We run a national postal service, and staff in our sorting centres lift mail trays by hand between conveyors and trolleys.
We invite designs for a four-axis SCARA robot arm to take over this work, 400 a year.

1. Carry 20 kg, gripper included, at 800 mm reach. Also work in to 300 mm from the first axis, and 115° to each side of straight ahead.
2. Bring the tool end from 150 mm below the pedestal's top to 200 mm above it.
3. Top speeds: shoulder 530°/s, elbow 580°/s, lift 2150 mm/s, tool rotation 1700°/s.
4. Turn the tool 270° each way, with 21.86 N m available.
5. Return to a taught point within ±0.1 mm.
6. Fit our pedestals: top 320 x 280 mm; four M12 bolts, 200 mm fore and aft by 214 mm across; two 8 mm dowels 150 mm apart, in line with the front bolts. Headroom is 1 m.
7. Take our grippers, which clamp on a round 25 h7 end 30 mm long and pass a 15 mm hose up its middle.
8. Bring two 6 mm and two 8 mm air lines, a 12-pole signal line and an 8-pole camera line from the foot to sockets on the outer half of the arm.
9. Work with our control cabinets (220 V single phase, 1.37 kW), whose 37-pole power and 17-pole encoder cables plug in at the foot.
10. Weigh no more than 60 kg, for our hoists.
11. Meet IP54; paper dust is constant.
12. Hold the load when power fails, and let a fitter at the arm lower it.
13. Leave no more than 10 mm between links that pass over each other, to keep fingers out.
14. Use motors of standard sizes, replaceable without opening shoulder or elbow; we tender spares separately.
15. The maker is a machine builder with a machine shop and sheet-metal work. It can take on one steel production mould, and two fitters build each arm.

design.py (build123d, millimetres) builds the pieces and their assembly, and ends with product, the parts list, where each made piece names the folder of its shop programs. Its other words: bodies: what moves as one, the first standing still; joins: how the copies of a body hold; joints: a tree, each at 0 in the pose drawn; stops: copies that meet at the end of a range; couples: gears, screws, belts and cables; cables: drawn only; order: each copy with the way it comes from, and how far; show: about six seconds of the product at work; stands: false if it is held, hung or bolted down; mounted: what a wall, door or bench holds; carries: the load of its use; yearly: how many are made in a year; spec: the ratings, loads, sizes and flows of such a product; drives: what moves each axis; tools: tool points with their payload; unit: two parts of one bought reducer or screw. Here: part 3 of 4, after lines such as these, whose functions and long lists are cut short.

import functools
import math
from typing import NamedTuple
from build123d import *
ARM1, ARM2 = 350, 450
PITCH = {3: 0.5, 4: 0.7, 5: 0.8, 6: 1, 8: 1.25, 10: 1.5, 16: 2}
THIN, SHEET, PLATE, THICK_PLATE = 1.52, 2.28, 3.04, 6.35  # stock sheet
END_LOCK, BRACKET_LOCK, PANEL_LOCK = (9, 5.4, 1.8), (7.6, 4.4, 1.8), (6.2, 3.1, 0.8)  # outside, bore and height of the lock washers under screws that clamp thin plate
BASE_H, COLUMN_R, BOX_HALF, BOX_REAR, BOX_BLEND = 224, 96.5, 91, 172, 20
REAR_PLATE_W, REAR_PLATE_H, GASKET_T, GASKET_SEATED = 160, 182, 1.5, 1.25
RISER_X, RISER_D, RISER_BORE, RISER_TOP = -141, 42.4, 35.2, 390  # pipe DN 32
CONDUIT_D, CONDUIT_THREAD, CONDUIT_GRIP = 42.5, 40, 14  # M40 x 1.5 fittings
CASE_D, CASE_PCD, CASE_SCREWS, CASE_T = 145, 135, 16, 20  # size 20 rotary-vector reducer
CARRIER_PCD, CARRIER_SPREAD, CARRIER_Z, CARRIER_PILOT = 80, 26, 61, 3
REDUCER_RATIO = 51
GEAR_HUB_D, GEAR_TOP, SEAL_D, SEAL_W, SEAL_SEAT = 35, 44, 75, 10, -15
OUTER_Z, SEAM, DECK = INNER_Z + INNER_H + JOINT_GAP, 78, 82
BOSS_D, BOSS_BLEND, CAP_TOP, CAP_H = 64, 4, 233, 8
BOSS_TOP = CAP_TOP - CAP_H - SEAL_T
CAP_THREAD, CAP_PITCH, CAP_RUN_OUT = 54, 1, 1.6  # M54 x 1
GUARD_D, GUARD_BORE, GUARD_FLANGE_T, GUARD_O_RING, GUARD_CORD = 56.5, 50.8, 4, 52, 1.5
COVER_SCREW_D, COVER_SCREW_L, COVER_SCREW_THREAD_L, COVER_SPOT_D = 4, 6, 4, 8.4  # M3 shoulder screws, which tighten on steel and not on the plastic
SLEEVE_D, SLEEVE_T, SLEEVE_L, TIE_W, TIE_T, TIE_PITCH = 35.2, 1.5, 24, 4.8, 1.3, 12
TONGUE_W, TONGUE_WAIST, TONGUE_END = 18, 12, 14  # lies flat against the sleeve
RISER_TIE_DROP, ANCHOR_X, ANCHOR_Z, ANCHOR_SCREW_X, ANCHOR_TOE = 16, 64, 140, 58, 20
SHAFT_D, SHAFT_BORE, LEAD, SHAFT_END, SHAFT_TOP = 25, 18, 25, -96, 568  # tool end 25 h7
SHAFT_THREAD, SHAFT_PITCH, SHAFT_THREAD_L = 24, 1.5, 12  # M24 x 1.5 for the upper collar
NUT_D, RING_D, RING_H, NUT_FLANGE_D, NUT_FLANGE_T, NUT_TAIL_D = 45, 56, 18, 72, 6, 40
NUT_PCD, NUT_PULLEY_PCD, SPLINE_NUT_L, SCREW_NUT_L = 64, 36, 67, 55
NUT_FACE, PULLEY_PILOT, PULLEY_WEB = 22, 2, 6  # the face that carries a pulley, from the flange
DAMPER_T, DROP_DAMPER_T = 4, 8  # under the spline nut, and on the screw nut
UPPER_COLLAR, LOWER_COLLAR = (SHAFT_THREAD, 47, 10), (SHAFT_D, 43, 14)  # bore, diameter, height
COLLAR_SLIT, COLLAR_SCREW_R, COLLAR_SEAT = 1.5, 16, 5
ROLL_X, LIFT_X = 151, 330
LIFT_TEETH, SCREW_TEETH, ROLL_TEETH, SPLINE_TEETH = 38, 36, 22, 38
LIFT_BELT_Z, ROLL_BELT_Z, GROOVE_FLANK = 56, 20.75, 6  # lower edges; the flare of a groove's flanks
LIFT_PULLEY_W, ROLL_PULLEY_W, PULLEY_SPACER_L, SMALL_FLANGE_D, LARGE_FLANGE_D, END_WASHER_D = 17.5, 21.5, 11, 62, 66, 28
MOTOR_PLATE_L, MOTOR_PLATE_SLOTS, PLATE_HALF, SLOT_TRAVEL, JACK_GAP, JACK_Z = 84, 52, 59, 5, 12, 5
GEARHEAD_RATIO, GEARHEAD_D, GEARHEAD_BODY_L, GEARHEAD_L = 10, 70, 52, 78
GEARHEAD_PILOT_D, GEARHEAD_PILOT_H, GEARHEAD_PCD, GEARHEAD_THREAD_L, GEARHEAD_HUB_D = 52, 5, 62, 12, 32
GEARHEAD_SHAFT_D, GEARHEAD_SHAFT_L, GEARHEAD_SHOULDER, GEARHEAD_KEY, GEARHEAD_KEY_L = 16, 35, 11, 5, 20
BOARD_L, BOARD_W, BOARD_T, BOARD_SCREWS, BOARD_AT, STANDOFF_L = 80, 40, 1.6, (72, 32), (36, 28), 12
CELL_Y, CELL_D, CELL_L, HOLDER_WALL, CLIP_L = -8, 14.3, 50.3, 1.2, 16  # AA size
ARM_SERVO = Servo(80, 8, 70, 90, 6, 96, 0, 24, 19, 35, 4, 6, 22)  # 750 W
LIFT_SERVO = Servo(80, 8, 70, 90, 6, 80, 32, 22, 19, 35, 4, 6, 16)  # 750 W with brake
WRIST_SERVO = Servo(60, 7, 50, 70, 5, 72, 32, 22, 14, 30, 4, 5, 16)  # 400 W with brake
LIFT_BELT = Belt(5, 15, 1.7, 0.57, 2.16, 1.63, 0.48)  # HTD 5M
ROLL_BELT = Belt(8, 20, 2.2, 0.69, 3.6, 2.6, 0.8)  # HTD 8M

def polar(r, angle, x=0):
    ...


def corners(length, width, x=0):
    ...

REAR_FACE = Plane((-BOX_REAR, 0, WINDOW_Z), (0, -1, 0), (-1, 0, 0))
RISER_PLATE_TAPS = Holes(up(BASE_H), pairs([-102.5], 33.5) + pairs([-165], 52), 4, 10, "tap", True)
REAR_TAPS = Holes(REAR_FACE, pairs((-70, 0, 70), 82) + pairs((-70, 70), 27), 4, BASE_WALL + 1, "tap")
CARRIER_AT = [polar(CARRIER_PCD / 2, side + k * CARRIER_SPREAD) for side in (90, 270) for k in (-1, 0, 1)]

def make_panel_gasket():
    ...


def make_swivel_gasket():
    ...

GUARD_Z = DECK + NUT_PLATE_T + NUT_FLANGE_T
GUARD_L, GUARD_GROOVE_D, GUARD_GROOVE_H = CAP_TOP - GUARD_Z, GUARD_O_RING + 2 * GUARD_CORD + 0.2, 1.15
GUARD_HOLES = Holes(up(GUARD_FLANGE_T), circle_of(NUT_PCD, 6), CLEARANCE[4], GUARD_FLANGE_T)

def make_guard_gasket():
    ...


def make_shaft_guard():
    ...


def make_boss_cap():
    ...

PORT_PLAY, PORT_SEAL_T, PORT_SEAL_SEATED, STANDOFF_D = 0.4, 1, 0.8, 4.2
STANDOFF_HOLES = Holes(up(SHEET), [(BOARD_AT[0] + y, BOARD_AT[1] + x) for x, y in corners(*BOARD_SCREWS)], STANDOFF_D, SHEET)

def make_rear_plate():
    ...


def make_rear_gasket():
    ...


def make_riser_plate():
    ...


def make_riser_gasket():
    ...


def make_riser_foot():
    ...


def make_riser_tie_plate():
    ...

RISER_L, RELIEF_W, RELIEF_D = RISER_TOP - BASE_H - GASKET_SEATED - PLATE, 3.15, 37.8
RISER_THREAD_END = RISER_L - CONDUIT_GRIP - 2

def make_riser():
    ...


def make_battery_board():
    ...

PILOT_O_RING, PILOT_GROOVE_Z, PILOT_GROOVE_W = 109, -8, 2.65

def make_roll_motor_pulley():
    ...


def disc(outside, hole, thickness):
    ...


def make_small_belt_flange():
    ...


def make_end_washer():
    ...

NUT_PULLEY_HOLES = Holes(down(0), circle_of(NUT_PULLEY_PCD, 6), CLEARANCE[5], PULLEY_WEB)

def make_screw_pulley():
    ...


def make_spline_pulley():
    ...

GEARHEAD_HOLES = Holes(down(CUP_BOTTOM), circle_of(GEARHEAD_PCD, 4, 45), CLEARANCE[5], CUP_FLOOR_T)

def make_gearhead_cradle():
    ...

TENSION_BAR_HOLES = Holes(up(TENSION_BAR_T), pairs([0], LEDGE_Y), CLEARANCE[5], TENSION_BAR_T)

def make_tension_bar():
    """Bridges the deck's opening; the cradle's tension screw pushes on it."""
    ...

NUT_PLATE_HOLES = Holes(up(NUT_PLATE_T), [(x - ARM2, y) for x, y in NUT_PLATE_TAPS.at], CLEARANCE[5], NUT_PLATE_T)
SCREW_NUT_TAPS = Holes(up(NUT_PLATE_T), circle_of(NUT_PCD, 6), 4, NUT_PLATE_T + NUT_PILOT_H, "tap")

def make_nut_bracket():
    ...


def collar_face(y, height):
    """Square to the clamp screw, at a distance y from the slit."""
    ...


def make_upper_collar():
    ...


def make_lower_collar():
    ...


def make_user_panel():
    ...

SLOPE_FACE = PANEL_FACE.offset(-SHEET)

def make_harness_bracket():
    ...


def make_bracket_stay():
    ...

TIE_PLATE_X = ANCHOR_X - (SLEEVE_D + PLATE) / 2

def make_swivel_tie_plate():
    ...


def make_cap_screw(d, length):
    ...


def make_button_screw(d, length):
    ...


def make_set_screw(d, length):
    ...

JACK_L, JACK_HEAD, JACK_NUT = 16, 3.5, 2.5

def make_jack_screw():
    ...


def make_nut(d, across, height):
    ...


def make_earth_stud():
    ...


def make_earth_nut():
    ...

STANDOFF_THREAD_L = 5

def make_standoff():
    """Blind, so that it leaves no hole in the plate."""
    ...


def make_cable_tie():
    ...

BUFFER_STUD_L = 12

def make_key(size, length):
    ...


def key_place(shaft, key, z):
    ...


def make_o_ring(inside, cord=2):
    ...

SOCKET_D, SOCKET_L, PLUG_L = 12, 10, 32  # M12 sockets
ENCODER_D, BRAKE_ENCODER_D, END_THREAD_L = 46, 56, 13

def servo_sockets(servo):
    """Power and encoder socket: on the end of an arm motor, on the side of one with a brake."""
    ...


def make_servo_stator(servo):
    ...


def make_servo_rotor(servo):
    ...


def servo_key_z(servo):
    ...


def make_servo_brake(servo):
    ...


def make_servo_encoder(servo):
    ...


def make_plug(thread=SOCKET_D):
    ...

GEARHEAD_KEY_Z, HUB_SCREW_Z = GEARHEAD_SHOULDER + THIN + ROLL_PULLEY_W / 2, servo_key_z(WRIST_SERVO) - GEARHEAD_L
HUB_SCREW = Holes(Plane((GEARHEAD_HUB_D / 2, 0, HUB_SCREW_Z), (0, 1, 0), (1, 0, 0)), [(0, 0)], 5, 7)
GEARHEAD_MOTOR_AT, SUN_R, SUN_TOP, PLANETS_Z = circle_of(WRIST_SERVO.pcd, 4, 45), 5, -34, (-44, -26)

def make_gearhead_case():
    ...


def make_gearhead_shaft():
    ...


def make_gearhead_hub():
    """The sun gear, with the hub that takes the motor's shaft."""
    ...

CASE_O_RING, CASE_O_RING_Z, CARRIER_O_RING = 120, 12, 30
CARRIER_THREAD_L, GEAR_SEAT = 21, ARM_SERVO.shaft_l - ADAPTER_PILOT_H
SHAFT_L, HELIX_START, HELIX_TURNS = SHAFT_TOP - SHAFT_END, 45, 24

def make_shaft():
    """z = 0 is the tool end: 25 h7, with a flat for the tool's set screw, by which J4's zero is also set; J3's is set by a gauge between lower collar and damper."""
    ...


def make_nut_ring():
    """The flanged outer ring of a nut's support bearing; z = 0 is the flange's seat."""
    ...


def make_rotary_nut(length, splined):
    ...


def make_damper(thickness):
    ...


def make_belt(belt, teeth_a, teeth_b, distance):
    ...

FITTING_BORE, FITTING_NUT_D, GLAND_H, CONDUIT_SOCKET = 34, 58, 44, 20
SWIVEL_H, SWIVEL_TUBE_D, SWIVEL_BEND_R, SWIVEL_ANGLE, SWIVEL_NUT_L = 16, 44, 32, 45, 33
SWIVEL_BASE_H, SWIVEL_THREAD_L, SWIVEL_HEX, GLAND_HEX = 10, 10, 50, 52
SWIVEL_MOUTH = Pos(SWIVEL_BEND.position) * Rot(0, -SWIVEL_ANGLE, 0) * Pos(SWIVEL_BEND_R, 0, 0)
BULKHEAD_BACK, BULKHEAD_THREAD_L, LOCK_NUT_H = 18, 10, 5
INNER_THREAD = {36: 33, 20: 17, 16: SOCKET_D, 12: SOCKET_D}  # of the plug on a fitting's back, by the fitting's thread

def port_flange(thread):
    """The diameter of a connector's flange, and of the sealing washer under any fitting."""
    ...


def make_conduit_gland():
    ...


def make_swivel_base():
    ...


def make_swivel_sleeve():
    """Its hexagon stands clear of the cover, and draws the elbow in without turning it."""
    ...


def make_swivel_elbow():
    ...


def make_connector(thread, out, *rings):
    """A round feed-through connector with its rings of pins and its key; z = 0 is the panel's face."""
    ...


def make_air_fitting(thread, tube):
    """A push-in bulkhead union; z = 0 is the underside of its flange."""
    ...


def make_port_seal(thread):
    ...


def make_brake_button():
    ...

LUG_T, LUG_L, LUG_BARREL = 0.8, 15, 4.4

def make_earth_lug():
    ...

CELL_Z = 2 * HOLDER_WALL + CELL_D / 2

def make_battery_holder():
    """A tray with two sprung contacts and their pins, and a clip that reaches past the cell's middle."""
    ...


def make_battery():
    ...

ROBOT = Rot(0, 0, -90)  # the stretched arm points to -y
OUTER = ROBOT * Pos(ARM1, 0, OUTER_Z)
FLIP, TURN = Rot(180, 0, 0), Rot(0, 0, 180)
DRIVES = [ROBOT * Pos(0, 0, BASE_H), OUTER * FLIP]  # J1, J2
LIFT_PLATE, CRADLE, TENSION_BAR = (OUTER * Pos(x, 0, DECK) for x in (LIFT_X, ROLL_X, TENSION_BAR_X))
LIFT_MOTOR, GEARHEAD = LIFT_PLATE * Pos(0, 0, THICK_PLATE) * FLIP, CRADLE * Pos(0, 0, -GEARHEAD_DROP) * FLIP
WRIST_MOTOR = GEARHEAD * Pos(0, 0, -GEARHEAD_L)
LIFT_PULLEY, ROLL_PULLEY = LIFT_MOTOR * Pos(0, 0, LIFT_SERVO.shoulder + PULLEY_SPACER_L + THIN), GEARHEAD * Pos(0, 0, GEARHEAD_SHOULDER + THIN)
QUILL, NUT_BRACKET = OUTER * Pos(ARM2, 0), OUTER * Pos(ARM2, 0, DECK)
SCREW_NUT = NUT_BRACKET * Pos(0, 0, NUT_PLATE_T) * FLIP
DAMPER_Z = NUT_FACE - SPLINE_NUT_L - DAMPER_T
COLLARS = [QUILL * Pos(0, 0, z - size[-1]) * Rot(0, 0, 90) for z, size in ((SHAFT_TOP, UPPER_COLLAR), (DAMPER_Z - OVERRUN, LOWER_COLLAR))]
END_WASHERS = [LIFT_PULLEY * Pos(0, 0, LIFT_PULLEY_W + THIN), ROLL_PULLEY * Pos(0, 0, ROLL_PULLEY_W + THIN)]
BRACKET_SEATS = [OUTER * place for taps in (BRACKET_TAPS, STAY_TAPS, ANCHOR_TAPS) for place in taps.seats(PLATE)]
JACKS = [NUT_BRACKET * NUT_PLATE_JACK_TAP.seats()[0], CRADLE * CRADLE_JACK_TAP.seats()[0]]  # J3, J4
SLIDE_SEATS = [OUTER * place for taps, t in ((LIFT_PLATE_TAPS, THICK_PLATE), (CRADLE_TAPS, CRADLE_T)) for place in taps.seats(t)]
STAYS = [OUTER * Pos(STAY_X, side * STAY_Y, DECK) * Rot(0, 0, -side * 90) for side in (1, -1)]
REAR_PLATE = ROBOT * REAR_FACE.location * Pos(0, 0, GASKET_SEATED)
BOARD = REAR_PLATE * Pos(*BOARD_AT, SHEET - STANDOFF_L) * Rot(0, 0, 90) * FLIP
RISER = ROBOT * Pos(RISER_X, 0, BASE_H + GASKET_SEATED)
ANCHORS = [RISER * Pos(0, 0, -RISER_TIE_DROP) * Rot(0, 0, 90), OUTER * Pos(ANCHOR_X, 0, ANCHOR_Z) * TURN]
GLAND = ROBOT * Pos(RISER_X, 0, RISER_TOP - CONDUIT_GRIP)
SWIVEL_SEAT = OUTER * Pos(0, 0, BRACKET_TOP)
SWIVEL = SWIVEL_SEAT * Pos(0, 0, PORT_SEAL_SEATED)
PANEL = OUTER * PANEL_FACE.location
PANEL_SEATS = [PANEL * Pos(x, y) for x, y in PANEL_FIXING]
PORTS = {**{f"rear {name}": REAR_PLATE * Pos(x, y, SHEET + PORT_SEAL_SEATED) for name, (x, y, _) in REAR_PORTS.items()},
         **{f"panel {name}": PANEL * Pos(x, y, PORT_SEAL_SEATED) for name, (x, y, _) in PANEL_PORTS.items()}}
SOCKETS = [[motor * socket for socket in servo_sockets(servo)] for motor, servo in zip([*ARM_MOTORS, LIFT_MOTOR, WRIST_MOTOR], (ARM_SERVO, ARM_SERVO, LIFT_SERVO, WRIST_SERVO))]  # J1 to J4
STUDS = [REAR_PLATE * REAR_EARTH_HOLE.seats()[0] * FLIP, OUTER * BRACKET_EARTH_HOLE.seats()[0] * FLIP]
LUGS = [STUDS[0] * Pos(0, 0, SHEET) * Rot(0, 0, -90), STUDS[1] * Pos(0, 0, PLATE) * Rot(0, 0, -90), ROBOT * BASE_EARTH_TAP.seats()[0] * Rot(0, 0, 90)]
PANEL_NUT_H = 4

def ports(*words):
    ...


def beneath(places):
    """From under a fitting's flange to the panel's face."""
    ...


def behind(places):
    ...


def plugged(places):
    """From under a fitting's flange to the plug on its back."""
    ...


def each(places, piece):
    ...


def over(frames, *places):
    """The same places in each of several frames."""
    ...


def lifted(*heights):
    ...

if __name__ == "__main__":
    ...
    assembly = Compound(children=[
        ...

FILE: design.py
        OUTER * Pos(LIFT_X, 0, LIFT_BELT_Z) * make_belt(LIFT_BELT, LIFT_TEETH, SCREW_TEETH, ARM2 - LIFT_X),  # Lift belt-1

        CRADLE * make_gearhead_cradle(),  # Gearhead cradle-1
        GEARHEAD * make_gearhead_case(),  # Gearhead case-1
        GEARHEAD * make_gearhead_shaft(),  # Gearhead shaft-1
        GEARHEAD * make_gearhead_hub(),  # Gearhead hub-1
        GEARHEAD * HUB_SCREW.seats(-1)[0] * make_set_screw(5, 6),  # Hub screw-1
        GEARHEAD * key_place(GEARHEAD_SHAFT_D, GEARHEAD_KEY, GEARHEAD_KEY_Z) * make_key(GEARHEAD_KEY, GEARHEAD_KEY_L),  # Gearhead key-1
        *each(over([CRADLE], *GEARHEAD_HOLES.seats()), make_button_screw(5, 16)),  # Gearhead screw
        WRIST_MOTOR * make_servo_stator(WRIST_SERVO),  # Wrist motor stator-1
        WRIST_MOTOR * make_servo_rotor(WRIST_SERVO),  # Wrist motor rotor-1
        WRIST_MOTOR * make_servo_brake(WRIST_SERVO),  # Wrist motor brake-1
        WRIST_MOTOR * make_servo_encoder(WRIST_SERVO),  # Wrist motor encoder-1
        WRIST_MOTOR * key_place(WRIST_SERVO.shaft, WRIST_SERVO.key, servo_key_z(WRIST_SERVO)) * make_key(WRIST_SERVO.key, WRIST_SERVO.key_l),  # Wrist motor key-1
        *each(over([WRIST_MOTOR], *[Pos(x, y, -WRIST_SERVO.flange) * FLIP for x, y in GEARHEAD_MOTOR_AT]), make_cap_screw(5, 16)),  # Wrist motor screw
        ROLL_PULLEY * make_roll_motor_pulley(),  # Roll motor pulley-1
        *each(over([ROLL_PULLEY], *lifted(-THIN, ROLL_PULLEY_W)), make_small_belt_flange()),  # Small belt flange
        OUTER * Pos(ROLL_X, 0, ROLL_BELT_Z) * make_belt(ROLL_BELT, ROLL_TEETH, SPLINE_TEETH, ARM2 - ROLL_X),  # Roll belt-1
        TENSION_BAR * make_tension_bar(),  # Tension bar-1
        *each(over([TENSION_BAR], *TENSION_BAR_HOLES.seats()), make_cap_screw(5, 20)),  # Tension bar screw

        *each(END_WASHERS, make_end_washer()),  # End washer
        *each(over(END_WASHERS, *lifted(PLATE)), disc(*END_LOCK)),  # End lock washer
        *each(over(END_WASHERS, *lifted(PLATE + END_LOCK[-1])), make_button_screw(5, 16)),  # End screw
        *each(SLIDE_SEATS, disc(10, 5.3, 1)),  # Slide washer
        *each(over(SLIDE_SEATS[:4], *lifted(1)), make_cap_screw(5, 16)),  # Motor plate screw
        *each(over(SLIDE_SEATS[4:], *lifted(1)), make_cap_screw(5, 20)),  # Cradle screw
        *each(over(JACKS, *lifted(JACK_GAP - JACK_HEAD)), make_jack_screw()),  # Tension screw
        *each(JACKS, make_nut(5, 8, JACK_NUT)),  # Tension nut

        NUT_BRACKET * make_nut_bracket(),  # Nut bracket-1
        *each(over([NUT_BRACKET], *NUT_PLATE_HOLES.seats()), make_cap_screw(5, 20)),  # Nut bracket screw
        QUILL * Pos(0, 0, SHAFT_END) * make_shaft(),  # Screw spline shaft-1
        SCREW_NUT * make_nut_ring(),  # Screw nut bearing-1
        SCREW_NUT * make_rotary_nut(SCREW_NUT_L, False),  # Screw nut-1
        SCREW_NUT * Pos(0, 0, NUT_FACE) * make_screw_pulley(),  # Screw pulley-1
        QUILL * make_nut_ring(),  # Spline nut bearing-1
        QUILL * make_rotary_nut(SPLINE_NUT_L, True),  # Spline nut-1
        QUILL * Pos(0, 0, NUT_FACE) * make_spline_pulley(),  # Spline pulley-1
        *each(over([QUILL], *[Pos(x, y, -NUT_FLANGE_T) * FLIP for x, y in SCREW_NUT_TAPS.at]), make_cap_screw(4, 16)),  # Nut flange screw
        *each(over([SCREW_NUT, QUILL], *[Pos(x, y, NUT_FACE + PULLEY_WEB) for x, y in NUT_PULLEY_HOLES.at]), make_cap_screw(5, 12)),  # Pulley screw
        QUILL * Pos(0, 0, DAMPER_Z) * make_damper(DAMPER_T),  # Stroke damper-1
        SCREW_NUT * Pos(0, 0, NUT_FACE - SCREW_NUT_L - DROP_DAMPER_T) * make_damper(DROP_DAMPER_T),  # Drop damper-1
        QUILL * Pos(0, 0, GUARD_Z + GUARD_CORD / 2) * make_o_ring(GUARD_O_RING, GUARD_CORD),  # Guard O-ring-1
        QUILL * Pos(0, 0, GUARD_Z) * make_shaft_guard(),  # Shaft guard-1
        *each(over([QUILL * Pos(0, 0, GUARD_Z)], *GUARD_HOLES.seats()), make_cap_screw(4, 20)),  # Guard screw
        QUILL * Pos(0, 0, BOSS_TOP) * make_guard_gasket(),  # Guard gasket-1
        QUILL * Pos(0, 0, CAP_TOP - CAP_H) * make_boss_cap(),  # Boss cap-1
        COLLARS[0] * make_upper_collar(),  # Upper collar-1
        COLLARS[1] * make_lower_collar(),  # Lower collar-1
        *each([place * collar_face(COLLAR_SEAT, size[-1]).location * Pos(COLLAR_SCREW_R, 0) for place, size in zip(COLLARS, (UPPER_COLLAR, LOWER_COLLAR))], make_cap_screw(4, 16)),  # Collar screw

        OUTER * make_harness_bracket(),  # Harness bracket-1
        *each(STAYS, make_bracket_stay()),  # Bracket stay
        *each(BRACKET_SEATS, disc(*BRACKET_LOCK)),  # Bracket lock washer
        *each(over(BRACKET_SEATS, *lifted(BRACKET_LOCK[-1])), make_cap_screw(4, 12)),  # Harness bracket screw
        OUTER * SLOPE_FACE.location * make_user_panel(),  # User panel-1
        *each(PANEL_SEATS, disc(*PANEL_LOCK)),  # Panel lock washer
        *each(over(PANEL_SEATS, *lifted(PANEL_LOCK[-1])), make_button_screw(3, 6)),  # Panel screw
        PANEL * make_panel_gasket(),  # Panel gasket-1
        SWIVEL_SEAT * make_swivel_gasket(),  # Swivel gasket-1
        SWIVEL_SEAT * make_port_seal(CONDUIT_THREAD),  # Port seal M40-1
        SWIVEL * make_swivel_base(),  # Swivel base-1
        SWIVEL * make_swivel_sleeve(),  # Swivel sleeve-1
        SWIVEL * make_swivel_elbow(),  # Swivel elbow-1
        SWIVEL_SEAT * Pos(0, 0, -PLATE) * FLIP * make_nut(CONDUIT_THREAD, 46, LOCK_NUT_H),  # Swivel nut-1
        OUTER * Pos(TIE_PLATE_X, 0, DECK) * TURN * make_swivel_tie_plate(),  # Swivel tie plate-1
        RISER * Pos(0, SLEEVE_D / 2, 0) * Rot(-90, 0, 0) * Rot(0, 0, 90) * make_riser_tie_plate(),  # Riser tie plate-1
        *each(over(ANCHORS, *lifted(-SLEEVE_L / 2)), disc(SLEEVE_D, SLEEVE_D - 2 * SLEEVE_T, SLEEVE_L)),  # Harness sleeve
        *each(over(ANCHORS, *lifted(TIE_PITCH / 2, -TIE_PITCH / 2)), make_cable_tie()),  # Cable tie
        GLAND * make_conduit_gland(),  # Conduit gland-1
        ROBOT * Pos(RISER_X, 0, BASE_H) * make_riser_gasket(),  # Riser gasket-1
        RISER * make_riser_plate(),  # Riser plate-1
        RISER * Pos(0, 0, PLATE) * make_riser_foot(),  # Riser foot-1
        RISER * Pos(0, 0, PLATE) * make_riser(),  # Riser-1
        *each(over([ROBOT], *RISER_PLATE_TAPS.seats(GASKET_SEATED + PLATE)), make_button_screw(4, 12)),  # Riser plate screw

        ROBOT * REAR_FACE.location * make_rear_gasket(),  # Rear gasket-1
        REAR_PLATE * make_rear_plate(),  # Rear plate-1
        *each(over([ROBOT], *REAR_TAPS.seats(GASKET_SEATED + SHEET)), make_button_screw(4, 12)),  # Rear plate screw
        PORTS["rear power"] * make_connector(36, 40, 18, 12, 7),  # Power connector-1
        PORTS["rear encoder"] * make_connector(20, 18, 11, 6),  # Encoder connector-1
        *each(ports("user"), make_connector(16, 10, 9, 3)),  # User connector
        *each(ports("camera"), make_connector(16, 10, 8)),  # Camera connector
        *each(ports("air 6"), make_air_fitting(12, 6)),  # Small air fitting
        *each(ports("air 8"), make_air_fitting(14, 8)),  # Large air fitting
        PORTS["panel button"] * make_brake_button(),  # Brake button-1
        *each(beneath(ports("power")), make_port_seal(36)),  # Port seal M36
        *each(beneath(ports("encoder")), make_port_seal(20)),  # Port seal M20
        *each(beneath(ports("user", "camera")), make_port_seal(16)),  # Port seal M16
        *each(beneath(ports("air 8")), make_port_seal(14)),  # Port seal M14
        *each(beneath(ports("air 6", "button")), make_port_seal(12)),  # Port seal M12
        *each(behind(ports("power")), make_nut(36, 41, PANEL_NUT_H)),  # Panel nut M36
        *each(behind(ports("encoder")), make_nut(20, 24, PANEL_NUT_H)),  # Panel nut M20
        *each(behind(ports("user", "camera")), make_nut(16, 19, PANEL_NUT_H)),  # Panel nut M16
        *each(behind(ports("air 8")), make_nut(14, 17, PANEL_NUT_H)),  # Panel nut M14
        *each(behind(ports("air 6", "button")), make_nut(12, 14, PANEL_NUT_H)),  # Panel nut M12
        *each([power for power, _ in SOCKETS], make_plug()),  # Power plug
        *each([encoder for _, encoder in SOCKETS], make_plug()),  # Encoder plug
        *each(plugged(ports("power")), make_plug(INNER_THREAD[36])),  # Harness power plug
        *each(plugged(ports("encoder")), make_plug(INNER_THREAD[20])),  # Harness encoder plug
        *each(plugged(ports("user")), make_plug()),  # User plug
        *each(plugged(ports("camera")), make_plug()),  # Camera plug
        *each(plugged(ports("button")), make_plug()),  # Button plug
        *each(LUGS, make_earth_lug()),  # Earth lug
        *each(STUDS, make_earth_stud()),  # Earth stud
        *each(over(LUGS[:2], *lifted(LUG_T)), make_earth_nut()),  # Earth nut
        LUGS[2] * Pos(0, 0, LUG_T) * make_button_screw(4, 6),  # Earth screw-1
        *each(over([REAR_PLATE], *[place * FLIP for place in STANDOFF_HOLES.seats()]), make_standoff()),  # Standoff
        BOARD * make_battery_board(),  # Battery board-1
        *each(over([BOARD], *[Pos(x, y, BOARD_T) for x, y in corners(*BOARD_SCREWS)]), make_button_screw(3, 6)),  # Board screw
        BOARD * Pos(0, CELL_Y, BOARD_T) * make_battery_holder(),  # Battery holder-1
        BOARD * Pos(CELL_L / 2, CELL_Y, BOARD_T + CELL_Z) * Rot(0, -90, 0) * make_battery(),  # Battery-1
    ])


# ======================================================================= harness

def spot(place, x=0, y=0, z=0):
    return (place * Pos(x, y, z)).position


def way(place, x=0, y=0, z=1):
    return spot(place, x, y, z) - spot(place)


def listed(vector):
    return [round(v, 3) for v in vector]


def laid(body, line, d):
    """A cable's points along a line of corners, each rounded to more than three diameters."""
    ways = [(b - a).normalized() for a, b in zip(line, line[1:])]
    points = [(line[0], ways[0])]
    for corner, before, after in zip(line[1:], ways, ways[1:]):
        reach = 3.4 * d * math.tan(math.radians(before.get_angle(after)) / 2)
        points += [(corner - before * max(reach, 3), before), (corner + after * max(reach, 3), after)]
    return [[body, listed(point), listed(heading)] for point, heading in [*points, (line[-1], ways[-1])]]


def arch(inward, across):
    """The conduit's line from gland to swivel, or that of a cable which lies off its centre."""
    stations = [("base", GLAND * Pos(0, 0, GLAND_H - CONDUIT_SOCKET + 1)), ("base", GLAND * Pos(0, 0, GLAND_H + 10)),
                ("inner arm", ROBOT * Pos(CROWN_X, 0, CROWN_Z) * Rot(0, 90, 0)),
                ("swivel", SWIVEL * SWIVEL_MOUTH * Pos(0, 0, SWIVEL_NUT_L + 5) * Rot(0, 180, 0)), ("swivel", SWIVEL * SWIVEL_MOUTH * Pos(0, 0, SWIVEL_NUT_L - CONDUIT_SOCKET + 1) * Rot(0, 180, 0))]
    return [[body, listed(spot(place, inward, across)), listed(way(place))] for body, place in stations]


def back_of(port):
    """How far behind a fitting its line begins: an air tube in the fitting itself, a cable in the tail of its plug."""
    return BULKHEAD_BACK + (0 if "air" in port else PLUG_L - SOCKET_L)


def rear_end(port, x=0, y=0):
    return spot(PORTS[f"rear {port}"], x, y, -back_of(port))


def inward_to(start, x):
    """From a fitting's back, straight on into the base."""
    return start + way(ROBOT, x - start.dot(way(ROBOT, 1, 0, 0)), 0, 0)


def in_base(d, finish, start, x, via, end):
    return {"d": d, "finish": finish, "through": laid("base", [start, inward_to(start, x), *[spot(ROBOT, *corner) for corner in via], *end], d)}


def harness(d, finish, start, loop, slot, turn_z, via, end):
    """One line from the rear plate, round the corner of a loop that lets that plate be drawn out, up the riser in its slot of the bundle, and over the arch.
    From the swivel it hangs in a free S down to its anchor; it turns at turn_z, and runs by way of some corners to its end in the outer arm."""
    inward, across = polar(*slot)
    stagger = S_STAGGER * inward
    elbow = [SWIVEL * place * Rot(0, 180, 0) for place in (SWIVEL_MOUTH, Pos(0, 0, SWIVEL_H), Pos(0, 0, -12 - stagger))]
    looped = [inward_to(start, loop[0]), spot(ROBOT, *loop), spot(ROBOT, RISER_X + inward, across, loop[2])]
    anchored = [(ANCHOR_X - inward, across, z) for z in (ANCHOR_Z + TONGUE_END - stagger, turn_z)]
    return {"d": d, "finish": finish, "through": [
        *laid("base", [start, *looped, spot(RISER, inward, across, 20)], d), *arch(inward, across),
        *[["swivel", listed(spot(place, inward, across)), listed(way(place))] for place in elbow],
        *laid("outer arm", [*[spot(OUTER, *corner) for corner in (*anchored, *via)], *end], d)]}


def to_plug(axis, kind, lead):
    """The last corner before a motor's plug, and the plug's tail; kind 0 is power, 1 the encoder."""
    socket = SOCKETS[axis - 1][kind]
    return spot(socket, z=PLUG_L + lead), spot(socket, z=PLUG_L)


def to_lug(k):
    height = LUG_BARREL / 2 + 0.2
    return spot(LUGS[k], LUG_L + 11, 0, height), spot(LUGS[k], LUG_L, 0, height)


def to_panel(port, lead):
    place = PORTS[f"panel {port}"]
    return spot(place, z=-back_of(port) - lead), spot(place, z=-back_of(port))


CROWN_X, CROWN_Z, S_STAGGER, BOARD_PLUG = 150, 707, 0.4, (0, 11, BOARD_T + 7)
POWER, SIGNAL, AIR = "orange rubber", "green rubber", "blue plastic"

# Supply: the control box (220 V single phase, 1.37 kW) holds the mains breaker, the 24 V fuses, the four servo drivers with their overload trips, the brake outputs
# and the stop circuit. It is left out; its cables end at the rear plate.
# A stop is of category 1: the drivers brake all four axes to rest, and then torque is removed and both brakes drop.
# Without mains or on a driver's fault, relays short the motors' windings, which brakes them, and both brakes drop at once.
# J3's brake holds 760 N against 210 N of payload and shaft; alone, it stops the full payload from 2150 mm/s in 185 mm, and the controller nears the stroke's end no faster than that allows.
# Each motor's loss, 40 to 70 W at rated load, goes through its flange into the casting.
#   Driver 1, 2 and 3, 220 V, 4.8 A rated and 14.4 A peak each: J1, J2 and J3 motor, by the power connector and a 4 x 1 mm2 cable each, J3's with a brake pair
#   Driver 4, 220 V, 2.8 A rated and 8.4 A peak: J4 motor, by the power connector and a 4 x 0.5 mm2 cable with a brake pair
#   Brake outputs, 24 V: J3 brake (3.2 N m, 0.5 A) and J4 brake (1.3 N m, 0.3 A), by the 2 x 0.3 mm2 pair in those two cables
#   Brake release input, 24 V, 10 mA: the button on the user panel, by its own pair from the power connector; the windings stay shorted, so a load sinks slowly
#   Encoder supply, 5 V, 0.15 A each, and RS-485: four encoders, by 16 pins of the encoder connector and a screened 3-pair cable each; the 17th pin is the screen
#   Turn-count backup, 3.6 V, under 1 mA: the battery board, through its resettable fuse; the encoders' third pairs run on, unbroken, from the hood of the encoder plug to the board's plug.
#   The cell is changed with the control on, and the turn counts can be set again at the zero slots
#   User lines, 24 V, 1 A a core: 12-pin and camera connector from rear plate to user panel, with two 6 mm and two 8 mm air tubes
#   Protective earth: a wire each from the power connector to the base, the rear plate and the harness bracket, and an earth core to each motor; each of the seven has
#   its own contact, and 25 of the connector's 37 are used. The bracket is screwed to the outer arm's bare deck and carries the user panel; the riser's four screws bond it to the base
# The harness is made and tested on the bench, with a plug or a push-in end on every line. Its lines are of torsion grade (360 degrees a metre), and lie loose for 1.1 m between the two anchors.
CABLES = [
    {"d": CONDUIT_D, "finish": "black plastic", "through": arch(0, 0)},
    in_base(6.5, POWER, rear_end("power", 0, -9), -115, [(-24, 56, 56), (-24, 32, 42)], to_plug(1, 0, 38)),
    in_base(5, SIGNAL, rear_end("encoder", 0, -4), -127, [(-24, 55, 23)], to_plug(1, 1, 21)),
    harness(6.5, POWER, rear_end("power", 9, 0), (-79, 15, 171), (12, 0), 95, [(54, 51, 109), (0, 31, 180)], to_plug(2, 0, 21)),
    harness(6.5, POWER, rear_end("power", -9, 0), (-81, -22, 115), (12, 160), 108, [(111, 34, 98), (166, 41, 126), (183, 35, 138)], to_plug(3, 0, 10)),
    harness(6.5, POWER, rear_end("power", 0, 9), (-69, 0, 83), (12, 200), 95, [(69, -47, 95), (64, -49, 125)], to_plug(4, 0, 23)),
    harness(5, SIGNAL, rear_end("encoder", 4, 0), (-89, -6, 160), (4.6, 0), 110, [(50, -26, 99), (52, -56, 170)], to_plug(2, 1, 28)),
    harness(5, SIGNAL, rear_end("encoder", -4, 0), (-89, 7, 135), (4.6, 216), 89, [(138, -46, 109), (176, -38, 142), (215, -21, 176)], to_plug(3, 1, 8)),
    harness(5, SIGNAL, rear_end("encoder", 0, 4), (-85, 5, 142), (4.6, 144), 107, [(80, 41, 110), (65, 9, 230)], to_plug(4, 1, 10)),
    harness(6, "grey rubber", rear_end("user"), (-91, -14, 153), (12, 40), 102, [(104, 36, 101), (141, 50, 116)], to_panel("user", 9)),
    harness(6, "purple rubber", rear_end("camera"), (-100, -32, 166), (12, 320), 111, [(62, -59, 101), (142, -62, 135)], to_panel("camera", 10)),
    harness(8, AIR, rear_end("air 8 left"), (-81, -44, 146), (12, 80), 113, [(80, 47, 88), (184, 37, 181)], to_panel("air 8 left", 7)),
    harness(8, AIR, rear_end("air 8 right"), (-88, -28, 112), (12, 280), 90, [(102, -42, 107), (185, -36, 189)], to_panel("air 8 right", 7)),
    harness(6, AIR, rear_end("air 6 left"), (-97, 5, 130), (12, 120), 108, [(110, 35, 107), (181, 36, 167)], to_panel("air 6 left", 6)),
    harness(6, AIR, rear_end("air 6 right"), (-100, -9, 97), (12, 240), 104, [(135, -45, 116), (154, -49, 130)], to_panel("air 6 right", 6)),
    harness(3, "black rubber", rear_end("power", 7, 7), (-98, -2, 178), (4.6, 288), 93, [(127, -45, 97), (188, -32, 141)], to_panel("button", 5)),
    harness(3, "yellow rubber", rear_end("power", -7, 7), (-100, 19, 146), (4.6, 72), 84, [(69, -46, 118), (71, 28, 250)], to_lug(1)),
    in_base(3, "yellow rubber", rear_end("power", 7, -7), -87, [(-85, 39, 111)], to_lug(0)),
    in_base(3, "yellow rubber", rear_end("power", -7, -7), -128, [(-119, 22, 82)], to_lug(2)),
    in_base(4, "red rubber", spot(BOARD, *BOARD_PLUG), -133, [(-79, -27, 61)], (inward_to(rear_end("encoder"), -125), rear_end("encoder"))),
]


# ======================================================================= product

def made(folder, material, finish, *threads):
    return {"folder": folder, "material": material, "finish": finish, **({"threads": list(threads)} if threads else {})}


def bought(name, material, finish, grams, *threads):
    return {"bought": name, "material": material, "finish": finish, "grams": grams, **({"threads": list(threads)} if threads else {})}


def standard(name, finish=None):
    return {"bought": name, **({"finish": finish} if finish else {})}


def thread(male, d, pitch, z0, z1, place=Location()):
    return {"male": male, "d": d, "pitch": pitch, "from": listed(spot(place, z=z0)), "to": listed(spot(place, z=z1))}


def socket_thread(servo, kind):
    return thread(True, SOCKET_D, 1, SOCKET_L, 0, servo_sockets(servo)[kind])


def end_thread(shaft_l):
    return thread(False, 5, PITCH[5], shaft_l, shaft_l - END_THREAD_L)


def fine(d):
    return 1.5 if d > 20 else 1


def bulkhead(name, d, grams):
    return bought(name, "brass C360", "nickel", grams, thread(True, d, fine(d), 0, -BULKHEAD_THREAD_L))


def feed_through(name, d, grams):
    return bought(name, "brass C360", "nickel", grams, thread(True, d, fine(d), 0, -BULKHEAD_THREAD_L), thread(True, INNER_THREAD[d], fine(d), -BULKHEAD_BACK, -BULKHEAD_THREAD_L))


def panel_nut(d, grams):
    return bought(f"panel lock nut M{d}x{fine(d)}", "brass C360", "nickel", grams, thread(False, d, fine(d), 0, PANEL_NUT_H))


def plug(d, rating, colour, grams):
    return bought(f"keyed cable plug M{d}, {rating}", "PA6", f"{colour} plastic", grams, thread(False, d, fine(d), 2, SOCKET_L))


def copies(name, first, last=None):
    return [f"{name}-{k}" for k in range(first, (last or first) + 1)]


def share(name, k, count):
    """The k-th set of so many copies."""
    return copies(name, (k - 1) * count + 1, k * count)


def numbered(k, *names):
    return [f"{name}-{k}" for name in names]


def put(names, heading=None, travel=None):
    return {"put": [names] if isinstance(names, str) else names, **({"from": listed(heading), "travel": travel} if heading else {})}


UP, DOWN, AHEAD, ASTERN = way(ROBOT), way(ROBOT, z=-1), way(ROBOT, 1, 0, 0), way(ROBOT, -1, 0, 0)
WHITE, CASTING, BAR, STEEL, STAINLESS = "#f2f2f0 paint", "aluminium A356", "aluminium 6061-T6", "mild steel S235", "stainless steel 304"
ARM_MOTOR_NAME = "AC servo motor 750 W 220 V, 80 mm flange, 2.39 N m, 7.16 N m peak, 5000 rpm, with absolute encoder"
LIFT_MOTOR_NAME = "AC servo motor 750 W 220 V, 80 mm flange, 2.39 N m, 7.16 N m peak, 5000 rpm, with 24 V brake of 3.2 N m and absolute encoder"
WRIST_MOTOR_NAME = "AC servo motor 400 W 220 V, 60 mm flange, 1.27 N m, 3.82 N m peak, 5000 rpm, with 24 V brake and absolute encoder"
GEARHEAD_NAME = f"planetary gearbox size 70, ratio {GEARHEAD_RATIO}, 3 arc minutes, 40 N m, 1500 N radial, for a 60 mm servo motor"
REDUCER = f"cycloidal rotary-vector reducer size 20, ratio {REDUCER_RATIO}, with input gear, main bearings and output seal"
BALL_SCREW, BALL_SPLINE = "ball screw spline 2525: hollow shaft, and rotary ball screw nut with wipers and sealed support bearing", "rotary ball spline nut 25 with wipers and sealed support bearing"
SWIVEL_FITTING = "sealed swivel adapter M40x1.5, male and female"
NUT_THREADS = [thread(False, 5, PITCH[5], NUT_FACE, NUT_FACE - 9, Pos(x, y)) for x, y in NUT_PULLEY_HOLES.at]

PIECES = {
    "Base": made("base", CASTING, WHITE),
    "Inner arm": made("inner_arm", CASTING, WHITE),
    "Outer arm": made("outer_arm", CASTING, WHITE),
    "Cover": made("cover", "ABS V0", "#f6f6f4 plastic"),
    "Cover gasket": made("cover_gasket", "foam", "light grey foam"),
    "Panel gasket": made("panel_gasket", "foam", "light grey foam"),
    "Swivel gasket": made("swivel_gasket", "foam", "light grey foam"),
    "Guard gasket": made("guard_gasket", "foam", "light grey foam"),
    "Arm lid": made("arm_lid", STEEL, WHITE),
    "Motor flange": made("motor_flange", BAR, "aluminium"),
    "Motor plate": made("motor_plate", STEEL, "zinc steel"),
    "Lift motor pulley": made("lift_motor_pulley", BAR, "aluminium"),
    "Roll motor pulley": made("roll_motor_pulley", "steel C45", "blackened steel"),
    "Pulley spacer": made("pulley_spacer", "free-cutting steel 11SMnPb30", "blackened steel"),
    "Large belt flange": made("large_belt_flange", STEEL, "zinc steel"),
    "Small belt flange": made("small_belt_flange", STEEL, "zinc steel"),
    "End washer": made("end_washer", STEEL, "zinc steel"),
    "Gearhead cradle": made("gearhead_cradle", BAR, "aluminium"),
    "Tension bar": made("tension_bar", STEEL, "zinc steel"),
    "Nut bracket": made("nut_bracket", BAR, "aluminium"),
    "Screw pulley": made("screw_pulley", BAR, "aluminium"),
    "Spline pulley": made("spline_pulley", BAR, "aluminium"),
    "Shaft guard": made("shaft_guard", BAR, "black aluminium", thread(True, CAP_THREAD, CAP_PITCH, GUARD_L, GUARD_L - CAP_H + CAP_RUN_OUT)),
    "Boss cap": made("boss_cap", "acetal (POM)", "#f6f6f4 plastic", thread(False, CAP_THREAD, CAP_PITCH, CAP_RUN_OUT, CAP_H)),
    "Upper collar": made("upper_collar", "steel C45", "nickel", thread(False, SHAFT_THREAD, SHAFT_PITCH, 0, UPPER_COLLAR[-1])),
    "Lower collar": made("lower_collar", "steel C45", "nickel"),
    "Harness bracket": made("harness_bracket", STEEL, "zinc steel"),
    "Bracket stay": made("bracket_stay", STEEL, "zinc steel"),
    "Swivel tie plate": made("swivel_tie_plate", STEEL, "zinc steel"),
    "User panel": made("user_panel", STAINLESS, "stainless steel"),
    "Riser plate": made("riser_plate", STAINLESS, "stainless steel"),
    "Riser foot": made("riser_foot", STAINLESS, "stainless steel"),
    "Riser": made("riser", STAINLESS, "polished stainless steel", thread(True, CONDUIT_THREAD, 1.5, RISER_L, RISER_THREAD_END)),
    "Riser tie plate": made("riser_tie_plate", STAINLESS, "stainless steel"),
    "Riser gasket": made("riser_gasket", "rubber EPDM", "light grey rubber"),
    "Rear gasket": made("rear_gasket", "rubber EPDM", "black rubber"),
    "Rear plate": made("rear_plate", STEEL, "zinc steel"),
    "Floor gasket": made("floor_gasket", "rubber EPDM", "black rubber"),
    "Floor lid": made("floor_lid", STEEL, "zinc steel"),
    "Battery board": made("battery_board", "FR4", "green"),

    "Arm motor stator": bought(ARM_MOTOR_NAME, "aluminium A380", "black paint", 1850, socket_thread(ARM_SERVO, 0)),
    "Arm motor rotor": bought(ARM_MOTOR_NAME, "steel C45", "steel", 700, end_thread(ARM_SERVO.shaft_l)),
    "Arm motor encoder": bought(ARM_MOTOR_NAME, "PBT-GF30", "dark red plastic", 90, socket_thread(ARM_SERVO, 1)),
    "Lift motor stator": bought(LIFT_MOTOR_NAME, "aluminium A380", "black paint", 1650),
    "Lift motor rotor": bought(LIFT_MOTOR_NAME, "steel C45", "steel", 650, end_thread(LIFT_SERVO.shaft_l)),
    "Lift motor brake": bought(LIFT_MOTOR_NAME, "steel C45", "dark grey paint", 750, socket_thread(LIFT_SERVO, 0)),
    "Lift motor encoder": bought(LIFT_MOTOR_NAME, "PBT-GF30", "dark red plastic", 90, socket_thread(LIFT_SERVO, 1)),
    "Wrist motor stator": bought(WRIST_MOTOR_NAME, "aluminium A380", "black paint", 900),
    "Wrist motor rotor": bought(WRIST_MOTOR_NAME, "steel C45", "steel", 310, end_thread(WRIST_SERVO.shaft_l)),
    "Wrist motor brake": bought(WRIST_MOTOR_NAME, "steel C45", "dark grey paint", 450, socket_thread(WRIST_SERVO, 0)),
    "Wrist motor encoder": bought(WRIST_MOTOR_NAME, "PBT-GF30", "dark red plastic", 90, socket_thread(WRIST_SERVO, 1)),
    "Gearhead case": bought(GEARHEAD_NAME, "alloy steel 42CrMo4", "blackened steel", 900, *[thread(False, 5, PITCH[5], 0, -GEARHEAD_THREAD_L, Pos(x, y)) for x, y in GEARHEAD_HOLES.at],
                            *[thread(False, 5, PITCH[5], 0, GEARHEAD_THREAD_L, Pos(x, y, -GEARHEAD_L)) for x, y in GEARHEAD_MOTOR_AT]),
    "Gearhead shaft": bought(GEARHEAD_NAME, "alloy steel 42CrMo4", "steel", 420, end_thread(GEARHEAD_SHAFT_L)),
    "Gearhead hub": bought(GEARHEAD_NAME, "case-hardening steel 16MnCr5", "steel", 120, thread(False, 5, PITCH[5], 0, -HUB_SCREW.depth, HUB_SCREW.seats()[0])),
    "Reducer case": bought(REDUCER, "alloy steel 42CrMo4", "blackened steel", 1400),
    "Reducer carrier": bought(REDUCER, "alloy steel 42CrMo4", "steel", 2850, *[thread(False, 10, PITCH[10], CARRIER_Z, CARRIER_Z - CARRIER_THREAD_L, Pos(x, y)) for x, y in CARRIER_AT]),
    "Input gear": bought(REDUCER, "case-hardening steel 16MnCr5", "steel", 260),
    "Main bearing": bought(REDUCER, "bearing steel 100Cr6", "polished steel", 200),
    "Output seal": bought(REDUCER, "rubber NBR", "brown rubber", 25),
    "Input seal": bought(f"radial shaft seal {GEAR_HUB_D}x{SEAL_D}x{SEAL_W} NBR", "rubber NBR", "brown rubber", 30),
    "Screw spline shaft": bought(BALL_SCREW, "bearing steel 100Cr6", "polished steel", 1100, thread(True, SHAFT_THREAD, SHAFT_PITCH, SHAFT_L, SHAFT_L - SHAFT_THREAD_L)),
    "Screw nut": bought(BALL_SCREW, "bearing steel 100Cr6", "steel", 400, *NUT_THREADS),
    "Screw nut bearing": bought(BALL_SCREW, "bearing steel 100Cr6", "steel", 200),
    "Spline nut": bought(BALL_SPLINE, "bearing steel 100Cr6", "steel", 480, *NUT_THREADS),
    "Spline nut bearing": bought(BALL_SPLINE, "bearing steel 100Cr6", "steel", 200),
    "Stroke damper": bought("self-adhesive urethane damper ring 39x26x4", "TPU", "black rubber", 3),
    "Drop damper": bought("self-adhesive urethane damper ring 39x26x8", "TPU", "black rubber", 6),
    "Shoulder buffer": bought("urethane ring 28x24x6", "TPU", "grey plastic", 1.2),
    "Elbow buffer": bought("urethane stop bolt 22x6.5 M10", "steel C45", "grey plastic", 18, thread(True, 10, PITCH[10], 0, -BUFFER_STUD_L)),
    "Lift belt": bought("timing belt HTD 425-5M-15, 375 N", "rubber CR", "black rubber", 24),  # pulls 80 N at rated torque and 240 N at peak
    "Roll belt": bought("timing belt HTD 840-8M-20, 1400 N", "rubber CR", "black rubber", 95),  # pulls 450 N at the allowed torque and 1290 N at peak
    "Arm motor key": bought("parallel key DIN 6885 6x6x22", "steel C45", "steel", 6),
    "Lift motor key": bought("parallel key DIN 6885 6x6x16", "steel C45", "steel", 4),
    "Wrist motor key": bought("parallel key DIN 6885 5x5x16", "steel C45", "steel", 3),
    "Gearhead key": bought("parallel key DIN 6885 5x5x20", "steel C45", "steel", 4),
    "Guard O-ring": standard(f"ORING {GUARD_O_RING}x{GUARD_CORD}"),
    "Pilot O-ring": standard(f"ORING {PILOT_O_RING}x2"),
    "Case O-ring": standard(f"ORING {CASE_O_RING}x2"),
    "Carrier O-ring": standard(f"ORING {CARRIER_O_RING}x2"),

    "Swivel base": bought(SWIVEL_FITTING, "PA6", "black plastic", 15, thread(True, CONDUIT_THREAD, 1.5, 0, -12)),
    "Swivel sleeve": bought(SWIVEL_FITTING, "PA6", "black plastic", 10, thread(False, CONDUIT_THREAD, 1.5, SWIVEL_H, SWIVEL_H - SWIVEL_THREAD_L - 1)),
    "Swivel elbow": bought("conduit elbow 45 degrees, M40x1.5, for 42.5 conduit", "PA6", "black plastic", 75, thread(True, CONDUIT_THREAD, 1.5, SWIVEL_H - SWIVEL_THREAD_L, SWIVEL_H)),
    "Swivel nut": bought("steel conduit lock nut M40x1.5, DIN 46319", STEEL, "zinc steel", 23, thread(False, CONDUIT_THREAD, 1.5, 0, LOCK_NUT_H)),
    "Conduit gland": bought("straight swivel conduit fitting, M40x1.5 female, for 42.5 conduit", "PA6", "black plastic", 60, thread(False, CONDUIT_THREAD, 1.5, 0, CONDUIT_GRIP)),
    "Cable tie": {**bought("cable tie 200 x 4.8", "PA6", "black plastic", 1), "flexible": True},
    "Harness sleeve": bought("self-fusing silicone tape, 24 wide, wound 1.5 thick", "silicone", "dark grey rubber", 5),
    "Power connector": feed_through("round feed-through connector M36, 37 pins, 250 V 15 A", 36, 150),
    "Encoder connector": feed_through("round feed-through connector M20, 17 pins, 30 V 2 A", 20, 40),
    "User connector": feed_through("round feed-through connector M16, 12 pins, 30 V 1.5 A", 16, 22),
    "Camera connector": feed_through("round feed-through connector M16, 8 pins, Ethernet", 16, 22),
    "Small air fitting": bulkhead("push-in bulkhead union 6 mm", 12, 14),
    "Large air fitting": bulkhead("push-in bulkhead union 8 mm", 14, 20),
    "Brake button": bought("push button 12 mm with M12 plug base, momentary, 24 V 2 A", "brass C360", "white plastic", 10, thread(True, 12, 1, 0, -BULKHEAD_BACK)),
    **{f"Port seal M{d}": bought(f"sealing washer {d}x{port_flange(d)}x{PORT_SEAL_T} NBR", "rubber NBR", "black rubber", round((port_flange(d) ** 2 - d ** 2) / 1000, 1)) for d in (40, 36, 20, 16, 14, 12)},
    "Panel nut M36": panel_nut(36, 15),
    "Panel nut M20": panel_nut(20, 6),
    "Panel nut M16": panel_nut(16, 4),
    "Panel nut M14": panel_nut(14, 3),
    "Panel nut M12": panel_nut(12, 2),
    "Power plug": plug(SOCKET_D, "6 pins, 250 V 16 A", "orange", 18),
    "Encoder plug": plug(SOCKET_D, "8 pins, 30 V 2 A", "green", 15),
    "Harness power plug": plug(INNER_THREAD[36], "37 pins, 250 V 15 A", "orange", 55),
    "Harness encoder plug": plug(INNER_THREAD[20], "17 pins, 30 V 2 A", "green", 20),
    "User plug": plug(SOCKET_D, "12 pins, 30 V 1.5 A", "grey", 15),
    "Camera plug": plug(SOCKET_D, "8 pins, Ethernet", "purple", 15),
    "Button plug": plug(SOCKET_D, "2 pins, 30 V 2 A", "black", 12),
    "Earth lug": bought("ring terminal M4, 1.5 mm2", "copper", "tin", 1),
    "Battery holder": {**bought("AA cell clip holder with spring contacts, for a circuit board", "PP", "black plastic", 5), "flexible": True},
    "Battery": bought("lithium cell ER14505, AA size, 3.6 V 2.4 Ah", "stainless steel 304", "purple plastic", 18),
    "Standoff": bought("blind self-clinching standoff M3x12", STEEL, "zinc steel", 1, thread(False, 3, PITCH[3], STANDOFF_L, STANDOFF_L - STANDOFF_THREAD_L)),
    "Cover screw": bought("low-head shoulder screw M3, shoulder 4x6, with a dry locking patch", STAINLESS, "stainless steel", 1.3,
                          thread(True, 3, PITCH[3], -COVER_SCREW_L - COVER_SCREW_THREAD_L, -COVER_SCREW_L)),  # no liquid threadlocker goes near the cover
    "End lock washer": bought("wedge-lock washer pair DIN 25201 M5, 5.4x9x1.8", "steel C45", "zinc steel", 0.5),
    "Bracket lock washer": bought("wedge-lock washer pair DIN 25201 M4, 4.4x7.6x1.8", "steel C45", "zinc steel", 0.4),
    "Panel lock washer": bought("spring lock washer DIN 127 B M3, 3.1x6.2x0.8", "spring steel", "zinc steel", 0.1),

    # These screws and plugs are set with medium threadlocker, which also seals the threads that go through a wall; none touches plastic but the two stops in the base, whose urethane rings go on after spilt threadlocker is wiped off
    "Earth stud": standard("STUD M4x10"),
    "Earth nut": standard("ISO10511 M4"),
    "Nose plug": standard("ISO4026 M4x6"),
    "Hub screw": standard("ISO4026 M5x6"),
    "Drain plug": standard("ISO4026 M6x8"),
    "Grease plug": standard("ISO4026 M10x10"),
    "Slide washer": standard("ISO7089 M5"),
    "Tension screw": standard("ISO4017 M5x16"),
    "Tension nut": standard("ISO4035 M5"),
    "Floor screw": standard("ISO10642 M4x12", "stainless steel"),
    "Lid screw": standard("ISO10642 M3x8", "stainless steel"),
    "Carrier screw": standard("ISO4762 M10x35", "zinc steel"),
    "Shoulder striker": standard("ISO4762 M16x20", "zinc steel"),  # class 12.9
    "Striker screw": standard("ISO4762 M10x12", "zinc steel"),  # class 12.9
    "Case screw": standard("ISO4762 M6x50"),
    "Arm motor screw": standard("ISO4762 M6x20"),
    "Lift motor screw": standard("ISO4762 M6x16"),
    "Gear screw": standard("ISO4762 M5x45"),
    "Nut bracket screw": standard("ISO4762 M5x20"),
    "Cradle screw": standard("ISO4762 M5x20"),
    "Tension bar screw": standard("ISO4762 M5x20"),
    "Motor plate screw": standard("ISO4762 M5x16"),
    "Wrist motor screw": standard("ISO4762 M5x16"),
    "Pulley screw": standard("ISO4762 M5x12"),
    "Guard screw": standard("ISO4762 M4x20"),
    "Nut flange screw": standard("ISO4762 M4x16"),
    "Collar screw": standard("ISO4762 M4x16"),
    "Harness bracket screw": standard("ISO4762 M4x12"),
    "Gearhead screw": standard("ISO7380 M5x16"),
    "End screw": standard("ISO7380 M5x16"),
    "Riser plate screw": standard("ISO7380 M4x12", "stainless steel"),
    "Rear plate screw": standard("ISO7380 M4x12", "stainless steel"),
    "Earth screw": standard("ISO7380 M4x6"),
    "Panel screw": standard("ISO7380 M3x6"),
    "Board screw": standard("ISO7380 M3x6"),
}


def drive_fixed(k):
    """What stands still with the case of reducer k."""
    return [*numbered(k, "Motor flange", "Pilot O-ring", "Input seal", "Drain plug", "Arm motor stator", "Arm motor encoder", "Reducer case", "Output seal", "Case O-ring", "Power plug", "Encoder plug"),
            *share("Arm motor screw", k, 4), *share("Main bearing", k, 2), *share("Case screw", k, CASE_SCREWS)]


def drive_rotor(k):
    return numbered(k, "Arm motor rotor", "Arm motor key", "Input gear", "Gear screw")


def pulley_parts(k, pulley, flange):
    return [pulley, *copies(flange, 1, 2), *numbered(k, "End washer", "End lock washer", "End screw")]


def braked_motor(name):
    return numbered(1, *[f"{name} motor {part}" for part in ("stator", "brake", "encoder", "rotor")])


PANEL_PLUGS, REAR_PLUGS = ["User plug-2", "Camera plug-2", "Button plug-1"], numbered(1, "Harness power plug", "Harness encoder plug", "User plug", "Camera plug")
PANEL_FITTINGS = ["User connector-2", "Camera connector-2", "Brake button-1", *copies("Small air fitting", 3, 4), *copies("Large air fitting", 3, 4)]
PANEL_NUTS = [*copies("Panel nut M16", 3, 4), *copies("Panel nut M14", 3, 4), *copies("Panel nut M12", 3, 5)]
REAR_FITTINGS = [*numbered(1, "Power connector", "Encoder connector", "User connector", "Camera connector"), *copies("Small air fitting", 1, 2), *copies("Large air fitting", 1, 2)]
REAR_NUTS = [*numbered(1, "Panel nut M36", "Panel nut M20"), *copies("Panel nut M16", 1, 2), *copies("Panel nut M14", 1, 2), *copies("Panel nut M12", 1, 2)]
PANEL_SEALS, REAR_SEALS = ([nut.replace("Panel nut", "Port seal") for nut in nuts] for nuts in (PANEL_NUTS, REAR_NUTS))

BODIES = {
    "base": ["Base-1", *drive_fixed(1)],
    "shoulder rotor": drive_rotor(1),
    "inner arm": [*numbered(1, "Inner arm", "Arm lid", "Shoulder striker"), *copies("Lid screw", 1, 4), *copies("Carrier screw", 1, 12),
                  *[copy for k in (1, 2) for copy in numbered(k, "Reducer carrier", "Carrier O-ring", "Grease plug", "Elbow buffer")]],
    "elbow rotor": drive_rotor(2),
    "outer arm": [*numbered(1, "Outer arm", "Cover", "Cover gasket", "Lift belt", "Roll belt", "Motor plate", "Gearhead cradle", "Gearhead case", "Tension bar", "Nut bracket",
                            "Screw nut bearing", "Spline nut bearing", "Shaft guard", "Guard O-ring", "Guard gasket", "Boss cap", "Harness bracket", "User panel", "Panel gasket",
                            "Swivel gasket", "Swivel base", "Swivel nut", "Port seal M40", "Swivel tie plate", "Nose plug", "Striker screw"),
                  *drive_fixed(2), *braked_motor("Lift")[:-1], *braked_motor("Wrist")[:-1], *numbered(2, "Earth stud", "Earth lug", "Earth nut", "Harness sleeve"),
                  *PANEL_FITTINGS, *PANEL_SEALS, *PANEL_NUTS, *PANEL_PLUGS, *[copy for name in ("Power plug", "Encoder plug", "Cable tie") for copy in copies(name, 3, 4)],
                  *[copy for name, count in (("Lift motor screw", 4), ("Wrist motor screw", 4), ("Gearhead screw", 4), ("Slide washer", 8), ("Motor plate screw", 4), ("Cradle screw", 4),
                                             ("Tension bar screw", 2), ("Tension screw", 2), ("Tension nut", 2), ("Nut bracket screw", 4), ("Nut flange screw", 6), ("Guard screw", 6),
                                             ("Bracket stay", 2), ("Bracket lock washer", 8), ("Harness bracket screw", 8), ("Panel lock washer", 2), ("Panel screw", 2), ("Cover screw", 8))
                    for copy in copies(name, 1, count)]],
    "swivel": numbered(1, "Swivel sleeve", "Swivel elbow"),
    "lift rotor": [*numbered(1, "Lift motor rotor", "Lift motor key", "Pulley spacer"), *pulley_parts(1, "Lift motor pulley-1", "Large belt flange")],
    "screw nut": [*numbered(1, "Screw nut", "Screw pulley", "Drop damper"), *share("Pulley screw", 1, 6)],
    "roll rotor": numbered(1, "Wrist motor rotor", "Wrist motor key", "Gearhead hub", "Hub screw"),
    "gearhead": [*numbered(1, "Gearhead shaft", "Gearhead key"), *pulley_parts(2, "Roll motor pulley-1", "Small belt flange")],
    "spline nut": [*numbered(1, "Spline nut", "Spline pulley", "Stroke damper"), *share("Pulley screw", 2, 6)],
    "shaft": [*numbered(1, "Screw spline shaft", "Upper collar", "Lower collar"), *copies("Collar screw", 1, 2)],
}


def drive_steps(k):
    """Motor, flange and reducer of J1 or J2, built on the bench. The input gear is listed with its reducer, but goes onto the motor first and comes out with it"""
    out, back = way(DRIVES[k - 1]), way(DRIVES[k - 1], z=-1)
    return [{"group": f"arm motor {k}", "steps": [put(numbered(k, "Arm motor stator", "Arm motor rotor", "Arm motor encoder")), put(f"Arm motor key-{k}", AHEAD, 10)]},
            {"group": f"reducer {k}", "steps": [put([*numbered(k, "Reducer case", "Reducer carrier", "Input gear", "Output seal"), *share("Main bearing", k, 2)]),
                                                put(f"Case O-ring-{k}", back, 40), put(f"Carrier O-ring-{k}", out, 10)]},
            {"group": f"drive {k}", "steps": [put(f"Motor flange-{k}"), put(f"Pilot O-ring-{k}", back, 25), put(f"Input seal-{k}", out, 40), put(f"Drain plug-{k}", back, 15), put(f"@arm motor {k}", back, 45),
                                              put(share("Arm motor screw", k, 4), back, 130), put(f"@reducer {k}", out, 45), put(f"Gear screw-{k}", out, 70)]}]


def pulley_steps(k, key, pulley, flange, belt):
    """A motor's pulley is built up on its shaft, and its belt is hung on before the lower flange closes it."""
    return [put(f"{flange}-1", DOWN, 30), put(key, AHEAD, 40), put(pulley, DOWN, 30), put(belt, DOWN, 30), put(f"{flange}-2", DOWN, 10),
            put(f"End washer-{k}", DOWN, 10), put(f"End lock washer-{k}", DOWN, 10), put(f"End screw-{k}", DOWN, 25)]


def plug_steps(axis):
    return [put(f"{name}-{axis}", way(socket), 10) for name, socket in zip(("Power plug", "Encoder plug"), SOCKETS[axis - 1])]


def between_stays(plug_name, off, astern, side):
    """A plug under the user panel comes in from the side, behind a stay."""
    return {"put": [plug_name], "path": [listed(move) for move in (off * 10, ASTERN * astern, way(ROBOT, 0, side * 100, 0))]}


def anchor_steps(k):
    return [{"put": [f"Harness sleeve-{k}"], "in_place": "wound"}, {"put": share("Cable tie", k, 2), "in_place": "tied"}]


PANEL_UP, PANEL_DOWN = way(PANEL), way(PANEL, z=-1)
ORDER = [
    put("Base-1"), put(copies("Shoulder striker", 2, 3), UP, 40), put(copies("Shoulder buffer", 1, 2), UP, 10),
    *drive_steps(1), put("@drive 1", UP, 170), put(share("Case screw", 1, CASE_SCREWS), UP, 80),
    {"group": "inner arm", "steps": [put("Inner arm-1"), put("Shoulder striker-1", DOWN, 30), put("Arm lid-1", DOWN, 10), put(copies("Lid screw", 1, 4), DOWN, 20), put(copies("Elbow buffer", 1, 2), UP, 20)]},
    put("@inner arm", UP, 70), put(share("Carrier screw", 1, 6), UP, 60), put("Grease plug-1", UP, 35),
    *drive_steps(2),
    {"group": "outer arm", "steps": [put("Outer arm-1"), put("Striker screw-1", DOWN, 20), put("Nose plug-1", AHEAD, 15), put("Cover gasket-1", UP, 10), put("@drive 2", DOWN, 170), put(share("Case screw", 2, CASE_SCREWS), DOWN, 80)]},
    put("@outer arm", UP, 70), put(share("Carrier screw", 2, 6), DOWN, 60), put("Grease plug-2", DOWN, 35),

    put(["Spline nut-1", "Spline nut bearing-1"], DOWN, 40), put(copies("Nut flange screw", 1, 6), DOWN, 60), put("Stroke damper-1", DOWN, 10),
    put("Spline pulley-1", UP, 80), put(share("Pulley screw", 2, 6), UP, 80),
    {"group": "wrist motor", "steps": [put(braked_motor("Wrist")), put("Wrist motor key-1", AHEAD, 40)]},
    {"group": "roll drive", "steps": [
        put(numbered(1, "Gearhead case", "Gearhead shaft", "Gearhead hub")), put("@wrist motor", UP, 40), put(copies("Wrist motor screw", 1, 4), UP, 140), put("Hub screw-1", AHEAD, 30),
        put("Gearhead cradle-1", DOWN, 80), put(copies("Gearhead screw", 1, 4), DOWN, 40), put("Tension nut-2", AHEAD, 10), put("Tension screw-2", AHEAD, 20),
        *pulley_steps(2, "Gearhead key-1", "Roll motor pulley-1", "Small belt flange", "Roll belt-1")]},
    # The roll belt drops in with its drive, over the spline pulley; it is set to 650 N a strand against the tension bar, and then the cradle's screws are tightened
    put("@roll drive", UP, 120), put("Tension bar-1", UP, 20), put(copies("Tension bar screw", 1, 2), UP, 30), put(share("Slide washer", 2, 4), UP, 180), put(copies("Cradle screw", 1, 4), UP, 190),
    {"group": "lift drive", "steps": [
        put(braked_motor("Lift")), put("Motor plate-1", DOWN, 40), put(copies("Lift motor screw", 1, 4), UP, 150), put("Pulley spacer-1", DOWN, 35),
        *pulley_steps(1, "Lift motor key-1", "Lift motor pulley-1", "Large belt flange", "Lift belt-1")]},
